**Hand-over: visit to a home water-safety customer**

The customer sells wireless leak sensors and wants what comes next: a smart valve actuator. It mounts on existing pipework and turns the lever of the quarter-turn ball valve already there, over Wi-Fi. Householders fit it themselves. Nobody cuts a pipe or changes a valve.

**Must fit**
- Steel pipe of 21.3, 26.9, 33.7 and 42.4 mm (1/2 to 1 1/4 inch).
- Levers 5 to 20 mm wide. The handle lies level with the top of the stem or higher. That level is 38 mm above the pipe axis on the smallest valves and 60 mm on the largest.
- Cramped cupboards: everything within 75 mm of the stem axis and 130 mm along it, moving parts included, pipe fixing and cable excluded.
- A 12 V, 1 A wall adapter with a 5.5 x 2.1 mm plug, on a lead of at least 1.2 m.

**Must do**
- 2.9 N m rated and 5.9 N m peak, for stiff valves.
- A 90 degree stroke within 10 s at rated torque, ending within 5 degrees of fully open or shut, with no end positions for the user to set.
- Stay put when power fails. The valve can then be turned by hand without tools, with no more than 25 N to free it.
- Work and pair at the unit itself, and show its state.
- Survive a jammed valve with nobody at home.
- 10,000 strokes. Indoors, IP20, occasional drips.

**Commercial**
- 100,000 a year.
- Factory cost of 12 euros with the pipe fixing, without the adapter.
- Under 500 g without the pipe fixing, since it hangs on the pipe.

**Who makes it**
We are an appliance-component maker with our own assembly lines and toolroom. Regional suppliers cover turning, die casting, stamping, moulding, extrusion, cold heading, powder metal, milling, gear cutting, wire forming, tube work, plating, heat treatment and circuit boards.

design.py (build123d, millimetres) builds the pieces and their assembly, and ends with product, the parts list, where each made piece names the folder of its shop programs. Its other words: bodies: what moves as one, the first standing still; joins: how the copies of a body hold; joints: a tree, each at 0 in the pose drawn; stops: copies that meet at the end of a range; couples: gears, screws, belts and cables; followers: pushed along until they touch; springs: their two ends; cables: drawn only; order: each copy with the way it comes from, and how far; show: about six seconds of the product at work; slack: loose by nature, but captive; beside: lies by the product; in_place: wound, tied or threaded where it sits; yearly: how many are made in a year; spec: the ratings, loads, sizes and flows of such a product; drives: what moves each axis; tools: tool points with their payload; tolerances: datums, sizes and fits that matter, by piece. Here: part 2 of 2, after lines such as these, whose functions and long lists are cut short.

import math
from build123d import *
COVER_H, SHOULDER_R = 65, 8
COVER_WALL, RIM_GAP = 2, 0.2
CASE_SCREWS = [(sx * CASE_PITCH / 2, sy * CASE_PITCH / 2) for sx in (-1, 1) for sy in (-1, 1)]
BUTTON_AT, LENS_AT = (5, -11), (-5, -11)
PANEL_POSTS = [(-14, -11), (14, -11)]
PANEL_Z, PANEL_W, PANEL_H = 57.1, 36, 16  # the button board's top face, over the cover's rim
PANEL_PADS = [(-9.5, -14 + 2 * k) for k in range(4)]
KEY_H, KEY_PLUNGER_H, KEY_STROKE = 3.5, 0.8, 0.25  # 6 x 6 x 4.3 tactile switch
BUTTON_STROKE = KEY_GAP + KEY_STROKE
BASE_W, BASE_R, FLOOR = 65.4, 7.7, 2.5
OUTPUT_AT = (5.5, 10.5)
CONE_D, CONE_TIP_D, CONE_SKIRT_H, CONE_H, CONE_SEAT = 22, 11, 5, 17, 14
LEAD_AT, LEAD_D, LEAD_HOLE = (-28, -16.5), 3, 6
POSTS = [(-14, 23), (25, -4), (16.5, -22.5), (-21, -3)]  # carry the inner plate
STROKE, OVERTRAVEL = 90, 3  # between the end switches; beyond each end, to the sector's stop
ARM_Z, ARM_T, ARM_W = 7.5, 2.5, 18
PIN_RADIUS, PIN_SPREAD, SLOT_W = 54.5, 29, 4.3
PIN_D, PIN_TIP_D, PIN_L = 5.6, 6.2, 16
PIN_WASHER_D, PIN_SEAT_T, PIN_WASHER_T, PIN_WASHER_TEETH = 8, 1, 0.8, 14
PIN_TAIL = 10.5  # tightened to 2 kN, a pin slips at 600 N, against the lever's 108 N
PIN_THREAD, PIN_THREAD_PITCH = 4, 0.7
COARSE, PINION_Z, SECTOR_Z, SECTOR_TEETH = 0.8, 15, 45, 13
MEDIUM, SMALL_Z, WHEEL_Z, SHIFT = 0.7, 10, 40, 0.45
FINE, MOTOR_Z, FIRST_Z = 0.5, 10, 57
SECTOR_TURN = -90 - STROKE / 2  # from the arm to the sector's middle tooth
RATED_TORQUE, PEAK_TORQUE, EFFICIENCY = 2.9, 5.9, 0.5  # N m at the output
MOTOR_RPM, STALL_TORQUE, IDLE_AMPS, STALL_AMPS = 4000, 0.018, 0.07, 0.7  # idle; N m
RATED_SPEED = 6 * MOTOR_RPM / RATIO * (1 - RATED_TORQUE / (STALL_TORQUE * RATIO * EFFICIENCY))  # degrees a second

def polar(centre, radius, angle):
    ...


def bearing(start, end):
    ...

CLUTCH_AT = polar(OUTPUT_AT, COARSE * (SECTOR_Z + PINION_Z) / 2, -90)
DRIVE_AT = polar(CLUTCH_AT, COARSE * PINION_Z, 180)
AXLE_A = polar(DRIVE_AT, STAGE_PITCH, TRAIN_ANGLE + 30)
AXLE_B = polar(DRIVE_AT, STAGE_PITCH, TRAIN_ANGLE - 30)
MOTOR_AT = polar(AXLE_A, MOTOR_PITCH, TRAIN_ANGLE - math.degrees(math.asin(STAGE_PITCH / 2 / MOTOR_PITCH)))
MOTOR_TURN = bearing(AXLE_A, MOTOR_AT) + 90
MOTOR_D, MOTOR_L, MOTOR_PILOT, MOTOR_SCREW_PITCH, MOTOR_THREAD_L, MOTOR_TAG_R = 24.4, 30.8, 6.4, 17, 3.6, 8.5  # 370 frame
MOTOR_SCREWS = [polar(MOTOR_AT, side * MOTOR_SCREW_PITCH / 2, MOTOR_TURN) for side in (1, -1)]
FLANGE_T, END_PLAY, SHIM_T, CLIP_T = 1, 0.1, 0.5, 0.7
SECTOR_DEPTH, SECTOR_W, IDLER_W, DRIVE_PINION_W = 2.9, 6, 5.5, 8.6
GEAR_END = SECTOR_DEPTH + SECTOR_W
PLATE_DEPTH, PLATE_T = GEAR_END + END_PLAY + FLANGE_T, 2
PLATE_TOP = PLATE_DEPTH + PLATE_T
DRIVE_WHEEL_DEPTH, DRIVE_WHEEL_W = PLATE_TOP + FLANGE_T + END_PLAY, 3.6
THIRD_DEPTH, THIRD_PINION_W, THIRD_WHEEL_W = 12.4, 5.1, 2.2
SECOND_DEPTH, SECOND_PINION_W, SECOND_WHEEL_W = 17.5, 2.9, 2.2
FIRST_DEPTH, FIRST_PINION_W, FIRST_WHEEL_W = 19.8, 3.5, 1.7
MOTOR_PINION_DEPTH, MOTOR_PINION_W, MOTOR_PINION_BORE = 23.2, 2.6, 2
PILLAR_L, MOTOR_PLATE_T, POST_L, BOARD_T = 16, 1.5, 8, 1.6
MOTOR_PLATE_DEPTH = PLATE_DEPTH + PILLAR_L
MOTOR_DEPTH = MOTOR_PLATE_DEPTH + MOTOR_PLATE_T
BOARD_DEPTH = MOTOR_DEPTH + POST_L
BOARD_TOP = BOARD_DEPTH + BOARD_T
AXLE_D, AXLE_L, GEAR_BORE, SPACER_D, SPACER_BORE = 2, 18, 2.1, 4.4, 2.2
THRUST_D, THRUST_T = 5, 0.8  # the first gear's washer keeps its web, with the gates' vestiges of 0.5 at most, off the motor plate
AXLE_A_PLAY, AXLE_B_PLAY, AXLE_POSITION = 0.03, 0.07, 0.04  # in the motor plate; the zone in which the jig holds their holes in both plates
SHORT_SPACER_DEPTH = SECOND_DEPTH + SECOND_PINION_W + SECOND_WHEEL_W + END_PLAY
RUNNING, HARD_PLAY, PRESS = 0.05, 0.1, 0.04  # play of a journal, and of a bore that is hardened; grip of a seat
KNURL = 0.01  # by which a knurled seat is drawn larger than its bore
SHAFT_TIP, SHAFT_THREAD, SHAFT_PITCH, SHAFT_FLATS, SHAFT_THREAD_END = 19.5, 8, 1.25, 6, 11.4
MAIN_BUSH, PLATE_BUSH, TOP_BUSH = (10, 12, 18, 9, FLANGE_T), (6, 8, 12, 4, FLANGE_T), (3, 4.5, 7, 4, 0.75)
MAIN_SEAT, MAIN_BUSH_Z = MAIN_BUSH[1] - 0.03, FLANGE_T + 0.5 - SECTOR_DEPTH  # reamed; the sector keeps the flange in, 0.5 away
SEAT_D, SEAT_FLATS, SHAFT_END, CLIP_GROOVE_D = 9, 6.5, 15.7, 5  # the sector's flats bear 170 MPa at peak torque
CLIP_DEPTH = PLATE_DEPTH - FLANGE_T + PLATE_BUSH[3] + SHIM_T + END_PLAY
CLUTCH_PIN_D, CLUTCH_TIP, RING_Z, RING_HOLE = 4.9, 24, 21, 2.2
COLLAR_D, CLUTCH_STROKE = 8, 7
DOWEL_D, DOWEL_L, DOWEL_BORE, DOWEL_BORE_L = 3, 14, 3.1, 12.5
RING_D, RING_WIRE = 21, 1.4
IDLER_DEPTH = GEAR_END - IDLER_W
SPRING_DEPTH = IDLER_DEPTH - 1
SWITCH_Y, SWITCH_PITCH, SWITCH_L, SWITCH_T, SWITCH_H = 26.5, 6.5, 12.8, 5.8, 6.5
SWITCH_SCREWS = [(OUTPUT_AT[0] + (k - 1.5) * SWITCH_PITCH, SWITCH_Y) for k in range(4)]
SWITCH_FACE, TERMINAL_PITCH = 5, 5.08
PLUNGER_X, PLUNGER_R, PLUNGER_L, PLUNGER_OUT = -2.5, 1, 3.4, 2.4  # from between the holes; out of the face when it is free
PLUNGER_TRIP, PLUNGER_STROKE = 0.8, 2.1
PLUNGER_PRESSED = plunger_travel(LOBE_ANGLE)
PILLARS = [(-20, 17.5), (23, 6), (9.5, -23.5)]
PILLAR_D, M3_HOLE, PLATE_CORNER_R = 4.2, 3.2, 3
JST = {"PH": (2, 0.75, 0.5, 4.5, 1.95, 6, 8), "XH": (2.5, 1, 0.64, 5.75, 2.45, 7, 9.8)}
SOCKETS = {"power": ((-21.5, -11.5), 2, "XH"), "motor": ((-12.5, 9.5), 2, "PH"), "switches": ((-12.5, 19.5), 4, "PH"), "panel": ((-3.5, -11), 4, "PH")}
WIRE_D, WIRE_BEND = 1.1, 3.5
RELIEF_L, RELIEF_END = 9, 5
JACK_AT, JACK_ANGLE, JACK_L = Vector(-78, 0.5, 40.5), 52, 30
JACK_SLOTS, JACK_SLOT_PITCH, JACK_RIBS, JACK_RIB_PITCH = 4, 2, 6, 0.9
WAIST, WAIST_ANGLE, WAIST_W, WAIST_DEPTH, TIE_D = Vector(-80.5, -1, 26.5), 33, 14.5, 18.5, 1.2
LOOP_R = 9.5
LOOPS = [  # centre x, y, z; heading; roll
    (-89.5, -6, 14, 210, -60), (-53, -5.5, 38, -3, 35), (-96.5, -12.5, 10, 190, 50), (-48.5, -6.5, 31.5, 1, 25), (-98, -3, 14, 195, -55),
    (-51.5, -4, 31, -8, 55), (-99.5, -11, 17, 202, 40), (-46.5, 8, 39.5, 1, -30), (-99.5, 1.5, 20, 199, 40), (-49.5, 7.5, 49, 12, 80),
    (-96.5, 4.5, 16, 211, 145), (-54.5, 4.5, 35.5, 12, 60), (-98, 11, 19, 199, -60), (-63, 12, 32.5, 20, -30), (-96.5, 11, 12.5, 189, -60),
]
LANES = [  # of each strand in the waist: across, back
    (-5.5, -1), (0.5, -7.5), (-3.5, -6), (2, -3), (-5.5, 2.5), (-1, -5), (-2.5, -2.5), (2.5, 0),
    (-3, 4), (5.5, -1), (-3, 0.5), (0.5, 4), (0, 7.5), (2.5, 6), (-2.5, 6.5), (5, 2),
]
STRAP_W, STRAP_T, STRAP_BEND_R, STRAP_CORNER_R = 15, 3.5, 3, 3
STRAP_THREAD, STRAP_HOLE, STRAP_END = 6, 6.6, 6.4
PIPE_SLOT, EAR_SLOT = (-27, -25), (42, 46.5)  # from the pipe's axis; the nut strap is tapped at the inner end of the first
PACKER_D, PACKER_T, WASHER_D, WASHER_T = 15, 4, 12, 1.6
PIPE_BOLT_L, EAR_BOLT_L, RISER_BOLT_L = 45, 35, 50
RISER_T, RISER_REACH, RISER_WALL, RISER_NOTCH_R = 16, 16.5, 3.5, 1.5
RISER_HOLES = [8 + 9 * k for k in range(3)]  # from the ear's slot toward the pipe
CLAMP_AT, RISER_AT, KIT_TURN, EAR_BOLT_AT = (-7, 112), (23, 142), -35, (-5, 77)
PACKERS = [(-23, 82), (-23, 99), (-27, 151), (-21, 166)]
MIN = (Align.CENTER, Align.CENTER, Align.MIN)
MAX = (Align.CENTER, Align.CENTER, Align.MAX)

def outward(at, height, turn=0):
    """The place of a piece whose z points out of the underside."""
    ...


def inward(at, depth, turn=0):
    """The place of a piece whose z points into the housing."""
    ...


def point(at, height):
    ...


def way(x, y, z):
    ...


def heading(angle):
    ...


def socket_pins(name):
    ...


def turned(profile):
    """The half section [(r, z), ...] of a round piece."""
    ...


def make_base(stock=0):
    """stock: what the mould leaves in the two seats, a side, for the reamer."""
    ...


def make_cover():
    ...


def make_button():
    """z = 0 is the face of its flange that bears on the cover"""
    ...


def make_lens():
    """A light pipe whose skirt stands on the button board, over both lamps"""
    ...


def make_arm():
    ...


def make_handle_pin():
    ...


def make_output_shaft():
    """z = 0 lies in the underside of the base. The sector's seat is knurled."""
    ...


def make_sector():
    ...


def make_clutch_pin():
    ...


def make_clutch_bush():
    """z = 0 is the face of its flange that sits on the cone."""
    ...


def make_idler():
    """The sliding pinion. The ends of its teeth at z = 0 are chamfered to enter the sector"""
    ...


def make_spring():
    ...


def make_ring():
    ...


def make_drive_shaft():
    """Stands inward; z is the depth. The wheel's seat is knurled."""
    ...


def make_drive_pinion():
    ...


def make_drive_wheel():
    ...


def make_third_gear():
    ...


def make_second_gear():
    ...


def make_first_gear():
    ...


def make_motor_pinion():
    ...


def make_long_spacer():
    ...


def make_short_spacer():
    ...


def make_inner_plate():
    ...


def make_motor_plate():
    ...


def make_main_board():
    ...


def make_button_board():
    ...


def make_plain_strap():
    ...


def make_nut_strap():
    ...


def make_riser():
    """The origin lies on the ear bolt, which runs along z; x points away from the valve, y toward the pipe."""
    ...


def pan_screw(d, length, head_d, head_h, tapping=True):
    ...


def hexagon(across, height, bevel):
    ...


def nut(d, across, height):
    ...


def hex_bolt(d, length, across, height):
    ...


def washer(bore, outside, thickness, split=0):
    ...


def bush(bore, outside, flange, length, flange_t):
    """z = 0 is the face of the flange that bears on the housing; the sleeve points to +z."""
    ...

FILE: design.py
def knurled_pin(d, length):
    r, knurl, tip = d / 2, (d + KNURL) / 2, d / 10
    with BuildPart() as part:
        revolve(turned([(0, 0), (knurl - 0.2, 0), (knurl, 0.2), (knurl, PLATE_T), (r, PLATE_T), (r, length - tip), (r - tip, length), (0, length)]))
    return part.part


def make_pin_washer():
    """A serrated lock washer, pressed flat."""
    with BuildPart() as part:
        with BuildSketch():
            Circle(PIN_WASHER_D / 2)
            Circle(SLOT_W / 2, mode=Mode.SUBTRACT)
            with PolarLocations(PIN_WASHER_D / 2, PIN_WASHER_TEETH):
                Rectangle(0.8, 0.8, rotation=45, mode=Mode.SUBTRACT)
        extrude(amount=PIN_WASHER_T)
    return part.part


def make_pin_nut():
    with BuildPart() as part:
        add(hexagon(7, 3.2, 0.4))
        revolve(turned([(0, 3.2), (3.3, 3.2), (3.3, 4.5), (2.8, 5), (0, 5)]))
        Hole(PIN_THREAD / 2)
    return part.part


def make_board_post():
    with BuildPart() as part:
        add(hexagon(5, POST_L, 0.3))
        Cylinder(1.5, 6, align=MAX)
        with Locations((0, 0, POST_L)):
            Cylinder(1.5, 5.5, align=MAX, mode=Mode.SUBTRACT)
    return part.part


def make_motor():
    """The can with its magnets; z = 0 is its face, and it stands toward +z."""
    r = MOTOR_D / 2
    with BuildPart() as part:
        revolve(turned([
            (1.03, -MOTOR_PLATE_T), (MOTOR_PILOT / 2, -MOTOR_PLATE_T), (MOTOR_PILOT / 2, 0), (r - 0.8, 0), (r, 0.8), (r, MOTOR_L),
            (3.2, MOTOR_L), (3.2, MOTOR_L + 1.5), (0, MOTOR_L + 1.5), (0, MOTOR_L + 0.5), (1.03, MOTOR_L + 0.5),
            (1.03, MOTOR_L - 2), (8.2, MOTOR_L - 2), (8.2, 3.5), (1.03, 3.5)]))
        with GridLocations(MOTOR_SCREW_PITCH, 0, 2, 1):
            Cylinder(1.5, MOTOR_THREAD_L, align=MIN, mode=Mode.SUBTRACT)
        with Locations((0, 0, MOTOR_L)):
            with GridLocations(2 * MOTOR_TAG_R, 0, 2, 1):
                Box(2, 0.4, 2.4, align=MIN)
    return part.part


def make_rotor():
    """Armature and shaft."""
    knurl = (MOTOR_PINION_BORE + KNURL) / 2
    with BuildPart() as part:
        revolve(turned([(0, -6), (0.8, -6), (knurl, -5.7), (knurl, -1.7), (1, -1.7), (1, 4.5), (7.8, 4.5), (7.8, 22), (2.5, 22), (2.5, 28), (1, 28), (1, MOTOR_L), (0, MOTOR_L)]))
    return part.part


def make_end_switch():
    """The origin lies between its screw holes, in the middle of its thickness; the plunger stands out of its -y side."""
    with BuildPart() as part:
        with Locations((0, SWITCH_H / 2 - SWITCH_FACE)):
            Box(SWITCH_L, SWITCH_H, SWITCH_T)
        with Locations((0, SWITCH_H - SWITCH_FACE + 1.5)):
            with GridLocations(TERMINAL_PITCH, 0, 3, 1):
                Box(0.9, 3, 0.4)
        with Locations((PLUNGER_X, -SWITCH_FACE)):
            Cylinder(PLUNGER_R + 0.05, PLUNGER_L - PLUNGER_OUT + PLUNGER_STROKE, rotation=(-90, 0, 0), align=MIN, mode=Mode.SUBTRACT)
        with GridLocations(SWITCH_PITCH, 0, 2, 1):
            Hole(1.05)
    return part.part


def make_switch_plunger():
    """The origin is the tip of its round nose, and it goes in toward +y."""
    with BuildPart() as part:
        with Locations((0, PLUNGER_R)):
            Sphere(PLUNGER_R, rotation=(-90, 0, 0))
            Cylinder(PLUNGER_R, PLUNGER_L - PLUNGER_R, rotation=(-90, 0, 0), align=MIN)
    return part.part


def make_key():
    with BuildPart() as part:
        Box(6, 6, KEY_H, align=MIN)
        with GridLocations(7.6, 4.5, 2, 2):
            Box(1.6, 0.7, 0.3, align=MIN)
        with Locations((0, 0, KEY_H)):
            Cylinder(1.8, 1 + KEY_STROKE, align=MAX, mode=Mode.SUBTRACT)
    return part.part


def make_key_plunger():
    with BuildPart() as part:
        with Locations((0, 0, KEY_H - 1)):
            Cylinder(1.75, 1 + KEY_PLUNGER_H, align=MIN)
    return part.part


def jst_socket(count, series):
    """A top-entry JST header with its row along y, and a slot that keys the plug."""
    pitch, _, pin, width, end, height, _ = JST[series]
    length = (count - 1) * pitch + 2 * end
    with BuildPart() as part:
        with Locations((0.55, 0)):
            Box(width, length, height, align=MIN)
        with Locations((0.55, 0, 1.5)):
            Box(width - 1, length - 1, height, align=MIN, mode=Mode.SUBTRACT)
        with Locations((0.75 - width / 2, 0, 1.5)):
            Box(1, length - 4.8, height, align=MIN, mode=Mode.SUBTRACT)
        with GridLocations(0, pitch, 1, count):
            Box(pin, pin, 3.4, align=MAX)
    return part.part


def jst_plug(count, series):
    pitch, _, _, width, end, height, mated = JST[series]
    length = (count - 1) * pitch + 2 * end
    with BuildPart() as part:
        with Locations((0.55, 0, 1.5)):
            Box(width - 1 + PRESS, length - 1, height - 1.5, align=MIN)
        with Locations((0.85 - width / 2, 0, 1.5)):
            Box(0.6, length - 5, height - 1.5, align=MIN)
        with Locations((0.55, 0, height)):
            Box(width, length, mated - height, align=MIN)
        with Locations((0, 0, mated)):
            with GridLocations(0, pitch, 1, count):
                Cylinder(WIRE_D / 2 + 0.1, 1.5, align=MAX, mode=Mode.SUBTRACT)
    return part.part


def make_strain_relief():
    bore, neck = LEAD_D / 2, LEAD_HOLE / 2
    with BuildPart() as part:
        revolve(turned([(bore, -RELIEF_END), (neck - 0.3, -RELIEF_END), (neck + 0.6, -FLOOR - 0.5), (neck + 0.6, -FLOOR), (neck, -FLOOR), (neck, 0), (4.2, 0), (4.2, 2.5), (3.9, 2.5), (3.2, RELIEF_L), (bore, RELIEF_L)]))
        for z in (3.5, 5.3, 7.1):
            revolve(turned([(2.7, z), (5, z), (5, z + 0.7), (2.7, z + 0.7)]), mode=Mode.SUBTRACT)
    return part.part


def make_jack():
    """An inline socket for a 5.5 x 2.1 barrel plug; the lead enters at z = 0."""
    with BuildPart() as part:
        revolve(turned([
            (LEAD_D / 2, 0), (2.6, 0), (3.2, 10), (4.3, 13), (4.3, JACK_L - 0.4), (4, JACK_L), (2.85, JACK_L), (2.85, JACK_L - 9.5),
            (1, JACK_L - 9.5), (1, JACK_L - 2), (0.4, JACK_L - 1.3), (0, JACK_L - 1.3), (0, 3), (LEAD_D / 2, 3)]))
        # slots in the bend relief, ribs on the grip, and the seam round the outer contact
        for z in (1.4 + k * JACK_SLOT_PITCH for k in range(JACK_SLOTS)):
            revolve(turned([(2.2, z), (5, z), (5, z + 0.7), (2.2, z + 0.7)]), mode=Mode.SUBTRACT)
        for z in (13.6 + k * JACK_RIB_PITCH for k in range(JACK_RIBS)):
            revolve(turned([(4.05, z), (5, z), (5, z + 0.35), (4.05, z + 0.35)]), mode=Mode.SUBTRACT)
        revolve(turned([(3.1, JACK_L - 0.6), (3.4, JACK_L - 0.6), (3.4, JACK_L), (3.1, JACK_L)]), mode=Mode.SUBTRACT)
    return part.part


def make_twist_tie():
    """A loop round the hank's waist, its twist, and its two ends. The origin is the middle of the waist."""
    across, knot = heading(WAIST_ANGLE + 90), Vector(11, -2, -6.5)
    with BuildPart() as part:
        with BuildLine(Plane(origin=(0, 0, 0), x_dir=across, z_dir=heading(WAIST_ANGLE))) as loop:
            EllipticalCenterArc((0, 0), (WAIST_W + TIE_D) / 2, (WAIST_DEPTH + TIE_D) / 2, start_angle=0, arc_size=360)
        with BuildLine() as twist:
            Line(-across * (WAIST_W + TIE_D) / 2, knot + Vector(0.8, 0, 0))
        with BuildLine() as left:
            ThreePointArc(knot, (6, -3.5, -9.7), (2.8, -4, -13))
        with BuildLine() as right:
            FilletPolyline(knot, (15.5, -3, -10.5), (20, -3, -5), radius=2)
        for path, d in ((loop, TIE_D), (twist, 1.7 * TIE_D), (left, TIE_D), (right, TIE_D)):
            with BuildSketch(Plane(origin=path.wire() @ 0, z_dir=path.wire() % 0)):
                Circle(d / 2)
            sweep(path=path.wire())
    return part.part


# ================================================================ lead and wires
def strand(d, finish, stations):
    return {"d": d, "finish": finish, "through": [["housing", list(at), list(heading)] for at, heading in stations]}


def wire(finish, *corners):
    """A wire inside the housing, through corners (x, y, depth) that are rounded by WIRE_BEND."""
    points = [Vector(point((x, y), -depth)) for x, y, depth in corners]
    headings = [(b - a).normalized() for a, b in zip(points, points[1:])]
    stations = [(points[0], headings[0])]
    for corner, before, after in zip(points[1:], headings, headings[1:]):
        reach = max(WIRE_BEND * math.tan(math.radians(before.get_angle(after)) / 2), 1.5)
        stations += [(corner - before * reach, before), (corner + after * reach, after)]
    stations.append((points[-1], headings[-1]))
    return strand(WIRE_D, finish, [s for s, t in zip(stations, stations[1:] + [None]) if t is None or (s[0] - t[0]).length > 0.5])


def inner_wires():
    """From the main board's plugs to lead, motor, end switches and button board"""
    plug, supply = (BOARD_TOP + JST[series][-1] - 1 for series in ("PH", "XH"))
    over, wires = plug + 5.5, []
    for finish, side, (x, y) in zip(("red plastic", "black plastic"), (-0.7, 0.7), socket_pins("power")):
        start = (LEAD_AT[0], LEAD_AT[1] + side)
        wires.append(wire(finish, (*start, RELIEF_END - 1), (*start, 14), (x - 7.2, y, 28), (x - 7.2, y, supply + 5.5), (x, y, supply + 5.5), (x, y, supply)))
    tags = MOTOR_DEPTH + MOTOR_L + 1.5
    for finish, side, (x, y) in zip(("red plastic", "black plastic"), (-1, 1), socket_pins("motor")):
        wires.append(wire(finish, (*polar(MOTOR_AT, side * MOTOR_TAG_R, MOTOR_TURN), tags), (x, y, tags), (x, y, plug)))
    terminals = [OUTPUT_AT[0] + side * SWITCH_PITCH + end * TERMINAL_PITCH for side in (-1, 1) for end in (-1, 1)]
    for k, (tx, (x, y)) in enumerate(zip(terminals, socket_pins("switches")[::-1])):
        ty, level = SWITCH_Y + 3.8, over + 1.3 * k
        around = [(-2 - k, 26.8, level)] if k > 1 else []
        wires.append(wire("yellow plastic" if k < 2 else "blue plastic", (tx, ty, FLOOR + SWITCH_T / 2), (tx, ty, 13), (tx, 26.8, 30), (tx, 26.8, level), *around, (x, y, level), (x, y, plug)))
    out, back, bight, panel = plug + 5, plug + 8, BOARD_TOP + 3, PANEL_Z + RIM_GAP - BOARD_T
    for k, ((x, y), (px, py)) in enumerate(zip(socket_pins("panel"), PANEL_PADS)):
        side = 22.9 - 1.2 * k  # a bight beside the motor lets the cover be laid aside
        loop = [(side, y, out), (side, 11, out), (side, 11, bight), (side, 18.2, bight), (side, 18.2, back), (side, py, back)]
        wires.append(wire("white plastic", (x, y, plug), (x, y, out), *loop, (px, py, back), (px, py, panel)))
    return wires


def lead():
    out = Vector(way(0, 0, 1))
    stations = [(point(LEAD_AT, 1 - RELIEF_END), out), (point(LEAD_AT, RELIEF_L), out), ((-38.5, -18.5, 26.5), (-0.98, 0.1, 0.17)), ((-56, -13.5, 30), (-0.84, 0.4, -0.36))]
    for k, (across, back) in enumerate(LANES):
        stations.append((WAIST + heading(WAIST_ANGLE + 90) * across + Vector(0, back, 0), heading(WAIST_ANGLE + 180 * (k % 2 == 0))))
        if k < len(LOOPS):
            x, y, z, angle, roll = LOOPS[k]
            centre, ahead = Vector(x, y, z), heading(angle)
            side = heading(angle + 90) * math.cos(math.radians(roll)) - Vector(0, math.sin(math.radians(roll)), 0)
            stations += [(centre + side * LOOP_R, ahead), (centre + ahead * LOOP_R, -side), (centre - side * LOOP_R, -ahead)]
    stations.append((JACK_AT + heading(JACK_ANGLE) * 2.5, heading(JACK_ANGLE)))
    return strand(LEAD_D, "black rubber", stations)


# ================================================================ assembly
def meshed(centre, teeth, turn, other, other_teeth):
    """The turn of the gear at other that meshes with the one at centre."""
    line = bearing(centre, other)
    return (line + 180 + 180 / other_teeth - (turn - line) * teeth / other_teeth) % (360 / other_teeth)


IDLER_TURN = meshed(OUTPUT_AT, SECTOR_Z, SECTOR_TURN, CLUTCH_AT, PINION_Z)
DRIVE_TURN = meshed(CLUTCH_AT, PINION_Z, IDLER_TURN, DRIVE_AT, PINION_Z)
THIRD_TURN = meshed(DRIVE_AT, WHEEL_Z, DRIVE_TURN, AXLE_A, SMALL_Z)
SECOND_TURN = meshed(AXLE_A, WHEEL_Z, THIRD_TURN, AXLE_B, SMALL_Z)
FIRST_TURN = meshed(AXLE_B, WHEEL_Z, SECOND_TURN, AXLE_A, SMALL_Z)
ROTOR_TURN = meshed(AXLE_A, FIRST_Z, FIRST_TURN, MOTOR_AT, MOTOR_Z)
PINS = [(OUTPUT_AT[0] + PIN_RADIUS, OUTPUT_AT[1] + side * PIN_SPREAD / 2) for side in (1, -1)]
SWITCHES = [(OUTPUT_AT[0] + side * SWITCH_PITCH, SWITCH_Y) for side in (-1, 1)]
PLUNGERS = [(x + side * PLUNGER_X, y - SWITCH_FACE) for (x, y), side in zip(SWITCHES, (1, -1))]
PANEL_TOP = RIM_GAP + PANEL_Z
CLAMP = Pos(*CLAMP_AT, STRAP_W / 2) * Rot(0, 0, KIT_TURN) * Rot(90, 0, 0)
RISER = Pos(*RISER_AT, STRAP_HOLE / 2 + RISER_WALL) * Rot(0, 0, KIT_TURN) * Rot(90, 0, 0) * Rot(0, 0, -90) * Pos(-RISER_REACH, -RISER_HOLES[1])
EAR_BOLT = Pos(*EAR_BOLT_AT, WASHER_D / 2) * Rot(0, -90, 0)
RISER_BOLT = RISER * Pos(RISER_REACH + (STRAP_HOLE - STRAP_THREAD) / 2, RISER_HOLES[1])  # lies on the side of its hole
BOLT_PLACES = [(EAR_BOLT, 0), (RISER_BOLT, RISER_T / 2)]  # and half of what lies between the washers

if __name__ == "__main__":
    switch_places = [outward(at, -FLOOR - SWITCH_T / 2) * Rot(0, flip, 0) for at, flip in zip(SWITCHES, (0, 180))]
    end_switch, plunger, plate_bush, handle_pin = make_end_switch(), make_switch_plunger(), bush(*PLATE_BUSH), make_handle_pin()
    case_screw, plate_screw, switch_screw = pan_screw(2.9, 13, 5.5, 2.4), pan_screw(2.9, 9.5, 5.5, 2.4), pan_screw(2, 10, 3.8, 1.65)
    panel_screw, motor_screw, board_screw = pan_screw(2.2, 6.5, 4.2, 1.8), pan_screw(3, 5, 5.6, 2.4, False), pan_screw(3, 6, 5.6, 2.4, False)
    case_washer, pin_washer, pin_nut, pin_seat = washer(3.2, 7, 0.5), make_pin_washer(), make_pin_nut(), washer(4.1, PIN_WASHER_D, PIN_SEAT_T)
    wave_washer, clamp_washer, packer, clamp_nut = washer(3.2, 7, 0.5), washer(6.4, WASHER_D, WASHER_T), washer(6.4, PACKER_D, PACKER_T), nut(STRAP_THREAD, 10, 5.2)
    axle, pillar, board_post = knurled_pin(AXLE_D, AXLE_L), washer(3, PILLAR_D, PILLAR_L), make_board_post()
    large_socket, large_plug = jst_socket(4, "PH"), jst_plug(4, "PH")
    supply, small, *large = (inward(at, BOARD_TOP) for at, _, _ in SOCKETS.values())
    assembly = Compound(children=[
        outward((0, 0), 0) * make_base(),  # Base-1
        inward((0, 0), RIM_GAP) * make_cover(),  # Cover-1
        *[outward(at, 0) * case_washer for at in CASE_SCREWS],  # Case washer
        *[outward(at, 0.5, 35) * case_screw for at in CASE_SCREWS],  # Case screw
        outward(LEAD_AT, 0) * make_strain_relief(),  # Strain relief-1
        Pos(JACK_AT) * Rot(0, 90 - JACK_ANGLE, 0) * make_jack(),  # Jack-1
        Pos(WAIST) * make_twist_tie(),  # Twist tie-1
        outward(OUTPUT_AT, MAIN_BUSH_Z) * bush(*MAIN_BUSH),  # Output bush-1
        outward(OUTPUT_AT, 0) * make_output_shaft(),  # Output shaft-1
        outward(OUTPUT_AT, -GEAR_END) * make_sector(),  # Sector-1
        inward(OUTPUT_AT, CLIP_DEPTH - END_PLAY - SHIM_T) * washer(6, 12, SHIM_T),  # Thrust shim-1
        inward(OUTPUT_AT, CLIP_DEPTH, -90) * washer(CLIP_GROOVE_D, 11, CLIP_T, split=4.1),  # Shaft clip-1
        outward(OUTPUT_AT, ARM_Z) * make_arm(),  # Arm-1
        outward(OUTPUT_AT, ARM_Z + ARM_T, 160) * washer(8.2, 14.8, 2, split=0.6),  # Lock washer-1
        outward(OUTPUT_AT, ARM_Z + ARM_T + 2) * nut(8, 13, 6.8),  # Shaft nut-1
        *[outward(at, ARM_Z + ARM_T) * pin_seat for at in PINS],  # Pin seat
        *[outward(at, ARM_Z + ARM_T + PIN_SEAT_T, 15) * handle_pin for at in PINS],  # Handle pin
        *[inward(at, -ARM_Z) * pin_washer for at in PINS],  # Pin washer
        *[inward(at, PIN_WASHER_T - ARM_Z) * pin_nut for at in PINS],  # Pin nut
        outward(CLUTCH_AT, CONE_H) * make_clutch_bush(),  # Clutch bush-1
        outward(CLUTCH_AT, 0) * make_clutch_pin(),  # Clutch pin-1
        outward(CLUTCH_AT, -GEAR_END, IDLER_TURN) * make_idler(),  # Idler-1
        outward(CLUTCH_AT, -IDLER_DEPTH) * washer(5.3, 9, 1),  # Spring washer-1
        outward(CLUTCH_AT, -SPRING_DEPTH) * make_spring(),  # Clutch spring-1
        Pos(point(CLUTCH_AT, RING_Z)) * Pos(Z=(RING_WIRE - RING_D) / 2) * Rot(90, 0, 0) * make_ring(),  # Pull ring-1
        *[place * end_switch for place in switch_places],  # End switch
        *[place * Pos(PLUNGER_X, pressed - SWITCH_FACE - PLUNGER_OUT) * plunger for place, pressed in zip(switch_places, (PLUNGER_PRESSED, 0))],  # Switch plunger
        *[inward(at, FLOOR + SWITCH_T) * switch_screw for at in SWITCH_SCREWS],  # Switch screw
        outward((0, 0), -PLATE_TOP) * make_inner_plate(),  # Inner plate-1
        *[inward(at, PLATE_TOP) * plate_screw for at in POSTS],  # Plate screw
        inward(OUTPUT_AT, PLATE_DEPTH) * plate_bush,  # Plate bush-1
        outward(DRIVE_AT, -PLATE_TOP) * plate_bush,  # Plate bush-2
        *[inward(at, PLATE_DEPTH) * axle for at in (AXLE_A, AXLE_B)],  # Axle
        outward(CLUTCH_AT, -PLATE_TOP) * knurled_pin(DOWEL_D, DOWEL_L),  # Clutch dowel-1
        *[inward(at, PLATE_DEPTH) * pillar for at in PILLARS],  # Pillar
        inward(DRIVE_AT, 0, DRIVE_TURN) * make_drive_shaft(),  # Drive shaft-1
        inward(DRIVE_AT, GEAR_END - DRIVE_PINION_W, DRIVE_TURN) * make_drive_pinion(),  # Drive pinion-1
        inward(DRIVE_AT, DRIVE_WHEEL_DEPTH, DRIVE_TURN) * make_drive_wheel(),  # Drive wheel-1
        inward(AXLE_A, PLATE_TOP) * washer(2.2, 5, 0.3),  # Gear washer-1
        inward(AXLE_A, THIRD_DEPTH, THIRD_TURN) * make_third_gear(),  # Third gear-1
        inward(AXLE_B, PLATE_TOP) * make_long_spacer(),  # Long spacer-1
        inward(AXLE_B, SECOND_DEPTH, SECOND_TURN) * make_second_gear(),  # Second gear-1
        inward(AXLE_B, SHORT_SPACER_DEPTH) * make_short_spacer(),  # Short spacer-1
        inward(AXLE_A, FIRST_DEPTH, FIRST_TURN) * make_first_gear(),  # First gear-1
        inward(AXLE_A, MOTOR_PLATE_DEPTH - END_PLAY - THRUST_T) * washer(SPACER_BORE, THRUST_D, THRUST_T),  # Thrust washer-1
        outward((0, 0), -MOTOR_DEPTH) * make_motor_plate(),  # Motor plate-1
        outward(DRIVE_AT, -MOTOR_DEPTH) * bush(*TOP_BUSH),  # Top bush-1
        inward(MOTOR_AT, MOTOR_DEPTH, MOTOR_TURN) * make_motor(),  # Motor-1
        inward(MOTOR_AT, MOTOR_DEPTH) * make_rotor(),  # Motor rotor-1
        inward(MOTOR_AT, MOTOR_PINION_DEPTH, ROTOR_TURN) * make_motor_pinion(),  # Motor pinion-1
        *[outward(at, -MOTOR_PLATE_DEPTH) * wave_washer for at in MOTOR_SCREWS],  # Wave washer
        *[outward(at, 0.5 - MOTOR_PLATE_DEPTH) * motor_screw for at in MOTOR_SCREWS],  # Motor screw
        *[inward(at, MOTOR_DEPTH) * board_post for at in PILLARS],  # Board post
        inward((0, 0), BOARD_DEPTH) * make_main_board(),  # Main board-1
        *[inward(at, BOARD_TOP) * board_screw for at in PILLARS],  # Board screw
        supply * jst_socket(2, "XH"),  # Supply socket-1
        small * jst_socket(2, "PH"),  # Two-way socket-1
        *[place * large_socket for place in large],  # Four-way socket
        supply * jst_plug(2, "XH"),  # Supply plug-1
        small * jst_plug(2, "PH"),  # Two-way plug-1
        *[place * large_plug for place in large],  # Four-way plug
        inward((0, 0), PANEL_TOP - BOARD_T) * make_button_board(),  # Button board-1
        *[outward(at, BOARD_T - PANEL_TOP) * panel_screw for at in PANEL_POSTS],  # Panel screw
        inward(BUTTON_AT, PANEL_TOP, 90) * make_key(),  # Key-1
        inward(BUTTON_AT, PANEL_TOP) * make_key_plunger(),  # Key plunger-1
        inward(BUTTON_AT, RIM_GAP + COVER_H - COVER_WALL) * make_button(),  # Button-1
        inward(LENS_AT, PANEL_TOP) * make_lens(),  # Lens-1
        CLAMP * make_plain_strap(),  # Plain strap-1
        CLAMP * Rot(180, 0, 0) * make_nut_strap(),  # Nut strap-1
        *[Pos(at) * packer for at in PACKERS],  # Packer
        RISER * make_riser(),  # Riser-1
        CLAMP * Pos(PIPE_SLOT[1], 0, STRAP_T) * hex_bolt(STRAP_THREAD, PIPE_BOLT_L, 10, 4),  # Pipe bolt-1
        EAR_BOLT * Pos(Z=WASHER_T) * hex_bolt(STRAP_THREAD, EAR_BOLT_L, 10, 4),  # Ear bolt-1
        RISER_BOLT * Pos(Z=RISER_T / 2 + WASHER_T) * hex_bolt(STRAP_THREAD, RISER_BOLT_L, 10, 4),  # Riser bolt-1
        *[place * Rot(flip, 0, 0) * Pos(Z=half) * clamp_washer for place, half in BOLT_PLACES for flip in (0, 180)],  # Clamp washer
        *[place * Rot(180, 0, 0) * Pos(Z=half + WASHER_T) * clamp_nut for place, half in BOLT_PLACES],  # Clamp nut
    ])


def made(folder, material, finish, **more):
    return {"folder": folder, "material": material, "finish": finish, **more}


def bought(name, material, finish, grams, **more):
    return {"bought": name, "material": material, "finish": finish, "grams": grams, **more}


def thread(male, d, pitch, start, end):
    return {"male": male, "d": d, "pitch": pitch, "from": start, "to": end}


def copies(name, count):
    return [f"{name}-{k + 1}" for k in range(count)]


def hinge(name, on, at, depth, **more):
    return {"name": name, "type": "hinge", "on": on, "moves": name, "at": point(at, -depth), "axis": OUT, **more}


def slide(name, on, at, axis, travel, **more):
    return {"name": name, "type": "slide", "on": on, "moves": name, "at": at, "axis": axis, "range": travel, **more}


def mesh(follows, drive, ratio, *between):
    return {"follows": follows, "drive": drive, "ratio": -ratio, "between": list(between)}


def axle_holes(thickness):
    """A gear plate's drawing: it lies on its face, and both axles' holes are placed from the drive shaft's seat."""
    return {
        "datums": [[0, 0, 0], [*DRIVE_AT, thickness / 2], [*AXLE_A, thickness / 2]],
        "features": [{"at": [*at, thickness / 2], "size": "H7", "position": AXLE_POSITION} for at in (AXLE_A, AXLE_B)],
    }


def put(names, side, travel=45):
    return {"put": [names] if isinstance(names, str) else names, "from": side, "travel": travel}


OUT, IN, UP = way(0, 0, 1), way(0, 0, -1), [0, 0, 1]
PIN_TRAVEL = PIN_SPREAD - PIN_WASHER_D  # until the two seats meet
KIT_FRONT, KIT_BACK = (list((CLAMP * Pos(Z=side)).position - CLAMP.position) for side in (1, -1))
MOTOR = f"DC motor 370, brushed, 12 V, {MOTOR_RPM} rpm, {1000 * STALL_TORQUE:g} mN m and {STALL_AMPS:g} A stalled, 2 mm shaft with a knurled end"
END_SWITCH = f"subminiature long-stroke microswitch with pin plunger, trips at {PLUNGER_TRIP} +/- 0.2 of {PLUNGER_STROKE} mm, SPDT, gold contacts, 12 V 0.1 A"
HEADERS, PLUGS = ([f"Supply {half}-1", f"Two-way {half}-1", *copies(f"Four-way {half}", 2)] for half in ("socket", "plug"))
KEY = "tactile switch 6 x 6 x 4.3, operating force 5 N, 12 V 50 mA"

product = {
    "name": "Smart valve manipulator actuator",
    "yearly": 100000,
    "pieces": {
        "Base": made("base", "PA6-GF30 V0", "#3a3a3a plastic"),  # the ear bears 35 MPa at peak torque
        "Cover": made("cover", "ABS V0", "#303032 plastic"),
        "Button": made("button", "ABS", "#b3261e plastic"),
        "Lens": made("lens", "PC", "clear"),
        "Arm": made("arm", "structural steel S355", "nickel"),
        "Handle pin": made("handle_pin", "bolt steel 23MnB4", "nickel", threads=[thread(True, PIN_THREAD, PIN_THREAD_PITCH, [0, 0, -PIN_TAIL], [0, 0, -1])]),
        "Output shaft": made("output_shaft", "steel C45", "nickel", threads=[thread(True, SHAFT_THREAD, SHAFT_PITCH, [0, 0, SHAFT_TIP], [0, 0, SHAFT_THREAD_END])]),
        "Sector": made("sector", "sintered steel", "steel"),
        "Clutch pin": made("clutch_pin", "bolt steel 23MnB4", "nickel"),
        "Clutch bush": made("clutch_bush", "brass C360", "nickel"),
        "Clutch spring": made("clutch_spring", "spring steel", "steel"),
        "Idler": made("idler", "sintered steel", "steel"),
        "Drive shaft": made("drive_shaft", "steel C45", "steel"),
        "Drive pinion": made("drive_pinion", "sintered steel", "steel"),
        "Drive wheel": made("drive_wheel", "sintered steel", "steel"),
        "Third gear": made("third_gear", "sintered steel", "steel"),
        "Second gear": made("second_gear", "sintered steel", "steel"),

        "First gear": made("first_gear", "acetal (POM)", "white plastic"),
        "Motor pinion": made("motor_pinion", "brass C360", "brass"),
        "Long spacer": made("long_spacer", "acetal (POM)", "white plastic"),
        "Short spacer": made("short_spacer", "acetal (POM)", "white plastic"),
        "Inner plate": made("inner_plate", "galvanised steel DX51D", "zinc steel"),
        "Motor plate": made("motor_plate", "galvanised steel DX51D", "zinc steel"),
        "Main board": made("main_board", "FR4", "green plastic"),
        "Button board": made("button_board", "FR4", "green plastic"),
        "Plain strap": made("plain_strap", "stainless steel 304", "stainless steel"),
        "Nut strap": made("nut_strap", "stainless steel 304", "stainless steel", threads=[thread(False, STRAP_THREAD, 1, [PIPE_SLOT[1], 0, 0], [PIPE_SLOT[1], 0, STRAP_T])]),
        "Riser": made("riser", "PA6-GF30 V0", "#3a3a3a plastic"),  # its neck bears 30 MPa at peak torque
        "Motor": bought(MOTOR, "steel", "zinc steel", 36, threads=[thread(False, 3, 0.5, [side * MOTOR_SCREW_PITCH / 2, 0, 0], [side * MOTOR_SCREW_PITCH / 2, 0, MOTOR_THREAD_L]) for side in (-1, 1)]),
        "Motor rotor": bought(MOTOR, "steel", "steel", 15),
        "End switch": bought(END_SWITCH, "PBT", "black plastic", 0.5),
        "Switch plunger": bought(END_SWITCH, "acetal (POM)", "white plastic", 0.05),
        "Key": bought(KEY, "PA6", "black plastic", 0.25),
        "Key plunger": bought(KEY, "PA6", "black plastic", 0.05),
        "Supply socket": bought("JST XH header B2B-XH-A, 3 A", "PA6", "white plastic", 0.25),
        "Two-way socket": bought("JST PH header B2B-PH-K, 2 A", "PA6", "white plastic", 0.15),
        "Four-way socket": bought("JST PH header B4B-PH-K, 2 A", "PA6", "white plastic", 0.25),
        "Supply plug": bought("JST XH plug XHP-2, 3 A", "PA6", "white plastic", 0.25),
        "Two-way plug": bought("JST PH plug PHR-2, 2 A", "PA6", "white plastic", 0.15),
        "Four-way plug": bought("JST PH plug PHR-4, 2 A", "PA6", "white plastic", 0.25),
        "Strain relief": bought("moulded strain relief grommet of the 1.35 m lead", "rubber", "black rubber", 0.6),
        "Jack": bought("inline DC socket 5.5 x 2.1, 12 V 1 A, moulded on the 1.35 m lead", "PVC", "black rubber", 4),
        "Twist tie": bought("twist tie of plastic-coated wire, 100 mm, round the lead", "PVC", "black plastic", 0.2),
        "Output bush": bought("ISO 3547 flanged bush 10 x 12 x 9, sintered bronze and PTFE on steel", "sintered bronze", "bronze", 3.4),
        "Plate bush": bought("ISO 3547 flanged bush 6 x 8 x 4, sintered bronze and PTFE on steel", "sintered bronze", "bronze", 1.1),
        "Top bush": bought("ISO 3547 flanged bush 3 x 4.5 x 4, sintered bronze and PTFE on steel", "sintered bronze", "bronze", 0.4),
        "Axle": bought("hardened and ground pin 2 x 18 with a knurled end, 58 HRC", "bearing steel 100Cr6", "steel", 0.45),  # 560 MPa at peak torque
        "Clutch dowel": bought(f"hardened and ground pin {DOWEL_D} x {DOWEL_L} with a knurled end, 58 HRC", "bearing steel 100Cr6", "steel", 0.8),
        "Packer": bought(f"plain round spacer 6.4 x {PACKER_D} x {PACKER_T}", "aluminium 6061-T6", "aluminium", 1.6),
        "Spring washer": bought("ISO 7092 small washer M5", "steel", "zinc steel", 0.3),
        "Pin seat": bought("DIN 988 shim washer 4 x 8 x 1", "steel", "nickel", 0.3),
        "Pin washer": bought("DIN 6798 A serrated lock washer M4", "spring steel", "nickel", 0.2),
        "Pull ring": bought("split ring 21 mm, wire 1.4 mm", "spring steel", "nickel", 0.8),
        "Lock washer": bought("DIN 127 spring lock washer M8", "spring steel", "nickel", 1.8),
        "Thrust shim": bought("DIN 988 shim washer 6 x 12 x 0.5", "steel", "steel", 0.3),  # or 0.2 to 0.8, chosen for 0.2 of end play
        "Thrust washer": bought(f"nylon thrust washer {SPACER_BORE} x {THRUST_D} x {THRUST_T}", "PA6", "white plastic", 0.02),
        "Board post": bought("hexagon spacer M3 x 8, male and female", "brass", "brass", 1.4, threads=[thread(True, 3, 0.5, [0, 0, 0], [0, 0, -6]), thread(False, 3, 0.5, [0, 0, POST_L], [0, 0, POST_L - 5.5])]),
        "Case screw": {"bought": "TAPPING 2.9x13", "finish": "blackened steel"},
        "Case washer": {"bought": "ISO7089 M3", "finish": "nickel"},
        "Shaft nut": {"bought": "ISO4032 M8", "finish": "nickel"},
        "Pin nut": {"bought": "ISO10511 M4", "finish": "nickel"},
        "Shaft clip": {"bought": "DIN6799 5"},
        "Gear washer": {"bought": "ISO7089 M2"},
        "Switch screw": {"bought": "TAPPING 2x10"},
        "Plate screw": {"bought": "TAPPING 2.9x9.5"},
        "Panel screw": {"bought": "TAPPING 2.2x6.5"},
        "Motor screw": {"bought": "ISO7045 M3x5"},
        "Wave washer": {"bought": "DIN137 M3"},
        "Board screw": {"bought": "ISO7045 M3x6"},
        "Pillar": {"bought": "STANDOFF M3x16"},
        "Clamp washer": {"bought": "ISO7089 M6"},
        "Clamp nut": {"bought": "ISO4032 M6"},
        "Pipe bolt": {"bought": f"ISO4017 M6x{PIPE_BOLT_L}"},
        "Ear bolt": {"bought": f"ISO4017 M6x{EAR_BOLT_L}"},
        "Riser bolt": {"bought": f"ISO4017 M6x{RISER_BOLT_L}"},
    },
    "bodies": {
        "housing": ["Base-1", "Cover-1"],
        "output": ["Output shaft-1", "Sector-1", "Shaft clip-1", "Arm-1", "Lock washer-1", "Shaft nut-1"],
        "upper pin": ["Handle pin-1", "Pin seat-1", "Pin washer-1", "Pin nut-1"],
        "lower pin": ["Handle pin-2", "Pin seat-2", "Pin washer-2", "Pin nut-2"],
        "clutch": ["Clutch pin-1"],
        "ring": ["Pull ring-1"],
        "idler": ["Idler-1", "Spring washer-1"],
        "drive shaft": ["Drive shaft-1", "Drive pinion-1", "Drive wheel-1"],
        "third gear": ["Third gear-1"],
        "second gear": ["Second gear-1"],
        "first gear": ["First gear-1"],
        "rotor": ["Motor rotor-1", "Motor pinion-1"],
        "open switch": ["Switch plunger-1"],
        "shut switch": ["Switch plunger-2"],
        "button": ["Button-1"],
        "key": ["Key plunger-1"],
    },
    "joins": [
        ["Output bush-1", "Base-1", "press"],
        ["Clutch bush-1", "Base-1", "press"],
        ["Strain relief-1", "Base-1", "snap"],
        ["Sector-1", "Output shaft-1", "press"],
        ["Shaft clip-1", "Output shaft-1", "snap"],
        *[[name, "Inner plate-1", "press"] for name in copies("Plate bush", 2) + copies("Axle", 2) + ["Clutch dowel-1"]],
        *[[name, "Inner plate-1", "press"] for name in copies("Pillar", 3)],
        ["Top bush-1", "Motor plate-1", "press"],
        ["Drive wheel-1", "Drive shaft-1", "press"],
        ["Motor pinion-1", "Motor rotor-1", "press"],
        *[[name, "Main board-1", "solder"] for name in HEADERS],
        *[[plug, header, "press"] for plug, header in zip(PLUGS, HEADERS)],
        ["Key-1", "Button board-1", "solder"],
    ],
    "joints": [
        hinge("output", "housing", OUTPUT_AT, 0, range=[0, STROKE]),
        slide("upper pin", "output", point(PINS[0], ARM_Z), way(0, -1, 0), [0, PIN_TRAVEL], holds_by=["Pin seat-1", "Arm-1"]),
        slide("lower pin", "output", point(PINS[1], ARM_Z), way(0, 1, 0), [0, PIN_TRAVEL], holds_by=["Pin seat-2", "Arm-1"]),
        slide("clutch", "housing", point(CLUTCH_AT, CONE_H), OUT, [0, CLUTCH_STROKE]),
        {"name": "ring", "type": "hinge", "on": "clutch", "moves": "ring", "at": point(CLUTCH_AT, RING_Z), "axis": [-1, 0, 0], "slack": True},
        hinge("idler", "clutch", CLUTCH_AT, IDLER_DEPTH),
        hinge("drive shaft", "housing", DRIVE_AT, PLATE_DEPTH),
        hinge("third gear", "housing", AXLE_A, THIRD_DEPTH),
        hinge("second gear", "housing", AXLE_B, SECOND_DEPTH),
        hinge("first gear", "housing", AXLE_A, FIRST_DEPTH),
        hinge("rotor", "housing", MOTOR_AT, MOTOR_DEPTH),
        slide("open switch", "housing", point(PLUNGERS[0], -FLOOR - SWITCH_T / 2), way(0, 1, 0), [-PLUNGER_PRESSED, PLUNGER_STROKE - PLUNGER_PRESSED]),
        slide("shut switch", "housing", point(PLUNGERS[1], -FLOOR - SWITCH_T / 2), way(0, 1, 0), [0, PLUNGER_STROKE]),
        slide("button", "housing", point(BUTTON_AT, -COVER_H), OUT, [0, BUTTON_STROKE]),
        slide("key", "housing", point(BUTTON_AT, -PANEL_TOP - KEY_H), OUT, [0, KEY_STROKE]),
    ],
    "stops": [
        {"joint": "clutch", "at": 0, "between": ["Clutch pin-1", "Inner plate-1"]},
        {"joint": "clutch", "at": CLUTCH_STROKE, "between": ["Idler-1", "Base-1"]},
        {"joint": "upper pin", "at": 0, "between": ["Handle pin-1", "Arm-1"]},
        {"joint": "lower pin", "at": 0, "between": ["Handle pin-2", "Arm-1"]},
        {"joint": "upper pin", "at": PIN_TRAVEL, "between": ["Pin seat-1", "Pin seat-2"]},
        {"joint": "lower pin", "at": PIN_TRAVEL, "between": ["Pin seat-2", "Pin seat-1"]},
        {"joint": "button", "at": 0, "between": ["Button-1", "Cover-1"]},
    ],
    "couples": [
        mesh("idler", "output", SECTOR_Z / PINION_Z, "Idler-1", "Sector-1"),
        mesh("drive shaft", "idler", 1, "Drive pinion-1", "Idler-1"),
        mesh("third gear", "drive shaft", WHEEL_Z / SMALL_Z, "Third gear-1", "Drive wheel-1"),
        mesh("second gear", "third gear", WHEEL_Z / SMALL_Z, "Second gear-1", "Third gear-1"),
        mesh("first gear", "second gear", WHEEL_Z / SMALL_Z, "First gear-1", "Second gear-1"),
        mesh("rotor", "first gear", FIRST_Z / MOTOR_Z, "Motor pinion-1", "First gear-1"),
    ],
    "followers": [
        {"joint": "open switch", "between": ["Switch plunger-1", "Sector-1"], "toward": -1},
        {"joint": "shut switch", "between": ["Switch plunger-2", "Sector-1"], "toward": -1},
        {"joint": "key", "between": ["Key plunger-1", "Button-1"], "toward": -1},
    ],
    "springs": [{"copy": "Clutch spring-1", "from": ["idler", point(CLUTCH_AT, -SPRING_DEPTH)], "to": ["housing", point(CLUTCH_AT, CONE_SEAT)]}],
    # A stroke takes 5.8 s at rated torque, and 10 s at peak torque.
    "drives": [{"joint": "output", "by": ["Motor-1", "Motor rotor-1"], "rated": RATED_TORQUE, "peak": PEAK_TORQUE, "speed": round(RATED_SPEED, 1), "brake": False}],
    "tools": [{"on": "Arm-1", "at": point((OUTPUT_AT[0] + PIN_RADIUS, OUTPUT_AT[1]), ARM_Z + ARM_T + PIN_L / 2), "payload_kg": 5.3}],
    # 12 V, 1 A: wall adapter, jack, lead, red and black wires, J1 (the only XH plug), resettable fuse F1, reverse diode D1.
    # 3.3 V, 0.35 A: step-down converter U1, for the Wi-Fi module U2 and the lamps.
    # Motor, 12 V: H-bridge U3, which limits it to 0.45 A and takes up its back current, J2, a red and a black wire. It is off unless U2 runs it.
    # End switches, normally closed, 3.3 V, 3 mA: J3, yellow (open) and blue (shut) wires. Each stops U3 in its direction, and U2 reads both.
    # U2 ends a stroke at its switch, at a press of the button, or after 15 s, when it reports a jam. It then backs the motor through
    # the gears' backlash, which frees the clutch, and leaves it off, so a valve that is turned by hand stays as it was set.
    # Button and two lamps: inputs and outputs of U2, on J4 by four white wires, 130 mm long.
    "cables": [lead(), *inner_wires()],
    "order": [
        # The last stages are meshed in the open, on the inner plate with its outer face up; the spring lies on top.
        {"put": ["Inner plate-1"]},
        put(copies("Pillar", 3), OUT),
        put("Plate bush-1", OUT),
        put("Plate bush-2", IN),
        put(copies("Axle", 2), IN),
        put("Clutch dowel-1", OUT),
        {"group": "drive shaft", "steps": [{"put": ["Drive shaft-1"]}, put("Drive wheel-1", IN)]},
        put("@drive shaft", IN),
        put("Drive pinion-1", OUT),
        {"group": "output", "steps": [{"put": ["Output shaft-1"]}, put("Sector-1", IN)]},
        put("@output", OUT),
        put("Thrust shim-1", IN),
        {"put": ["Shaft clip-1"], "path": [way(0, 20, 0)]},
        put("Clutch pin-1", OUT),
        put("Idler-1", OUT),
        put("Spring washer-1", OUT),
        put("Clutch spring-1", OUT),
        {"group": "base", "steps": [
            {"put": ["Base-1"]},
            put("Output bush-1", IN),
            put("Clutch bush-1", OUT),
            put("Strain relief-1", OUT),  # with the lead, whose crimped contacts go into their plug afterwards
            put(["End switch-1", "Switch plunger-1"], IN),
            put(["End switch-2", "Switch plunger-2"], IN),
            put(copies("Switch screw", 4), IN),
        ]},
        put("@base", OUT),  # with the sector at mid stroke; it finds the output shaft, then the clutch pin, then the plate with its pegs
        put(copies("Plate screw", 4), IN),
        put(["Gear washer-1", "Long spacer-1"], IN),
        put("Third gear-1", IN),
        put("Second gear-1", IN),
        put(["First gear-1", "Short spacer-1"], IN),
        put("Thrust washer-1", IN),
        {"group": "motor", "steps": [
            {"put": ["Motor plate-1"]},
            put("Top bush-1", IN),
            put(["Motor-1", "Motor rotor-1"], IN),
            put(copies("Wave washer", 2), OUT),
            put(copies("Motor screw", 2), OUT),
            put("Motor pinion-1", OUT),
        ]},
        put("@motor", IN),
        put(copies("Board post", 3), IN),
        {"group": "main board", "steps": [{"put": ["Main board-1"]}, put(HEADERS, IN)]},
        put("@main board", IN),
        put(copies("Board screw", 3), IN),
        put(PLUGS, IN),
        {"group": "cover", "steps": [
            {"put": ["Cover-1"]},
            put(["Button-1", "Lens-1"], OUT, 75),
            {"group": "button board", "steps": [{"put": ["Button board-1"]}, put(["Key-1", "Key plunger-1"], IN)]},
            put("@button board", OUT, 75),
            put(copies("Panel screw", 2), OUT, 75),
        ]},
        put("@cover", IN, 75),
        put(copies("Case washer", 4), OUT),
        put(copies("Case screw", 4), OUT),
        {"group": "arm", "steps": [{"put": ["Arm-1"]}, put(copies("Pin seat", 2), OUT), put(copies("Handle pin", 2), OUT), put(copies("Pin washer", 2), IN), put(copies("Pin nut", 2), IN)]},
        put("@arm", OUT),
        put("Lock washer-1", OUT),
        put("Shaft nut-1", OUT),
        {"put": ["Pull ring-1"], "in_place": "threaded"},
        put("Jack-1", list(heading(JACK_ANGLE))),
        {"put": ["Twist tie-1"], "in_place": "tied"},
        {"group": "clamp", "steps": [{"put": ["Nut strap-1"]}, put("Plain strap-1", KIT_FRONT), put("Pipe bolt-1", KIT_FRONT, 60)]},
        put("@clamp", UP),
        {"group": "ear bolt", "steps": [{"put": ["Ear bolt-1"]}, put("Clamp washer-1", [1, 0, 0]), put("Clamp washer-2", [1, 0, 0]), put("Clamp nut-1", [1, 0, 0])]},
        put("@ear bolt", UP),
        put(copies("Packer", len(PACKERS)), UP),
        {"group": "riser", "steps": [
            {"put": ["Riser-1"]},
            put("Clamp washer-3", KIT_FRONT),
            put("Riser bolt-1", KIT_FRONT, 60),
            put("Clamp washer-4", KIT_BACK),
            put("Clamp nut-2", KIT_BACK),
        ]},
        put("@riser", UP),
    ],
    "show": [
        {"move": {"upper pin": PIN_TRAVEL / 4, "lower pin": PIN_TRAVEL / 4}, "seconds": 0.5},
        {"move": {"button": BUTTON_STROKE}, "seconds": 0.3},
        {"move": {"button": 0}, "seconds": 0.2},
        {"move": {"output": STROKE}, "seconds": 2.5, "steady": True},
        {"move": {"output": 0}, "seconds": 2.5, "steady": True},
        {"move": {"ring": 90}, "seconds": 0.5},
        {"move": {"clutch": CLUTCH_STROKE}, "seconds": 0.5},
        {"move": {"clutch": 0}, "seconds": 0.4},
        {"move": {"ring": 0, "upper pin": 0, "lower pin": 0}, "seconds": 0.4},
    ],
    "beside": ["Plain strap-1", "Nut strap-1", "Riser-1", *copies("Packer", len(PACKERS)), "Pipe bolt-1", "Ear bolt-1", "Riser bolt-1", *copies("Clamp washer", 4), *copies("Clamp nut", 2)],
    "tolerances": {"Inner plate": axle_holes(PLATE_T), "Motor plate": axle_holes(MOTOR_PLATE_T)},
    "spec": {
        "grams": 400, "volts": 12, "watts": 12, "ip": 20,
        "loads": [{"joint": "output", "newton_metres": PEAK_TORQUE}, {"joint": "clutch", "newtons": 20}],
    },
}
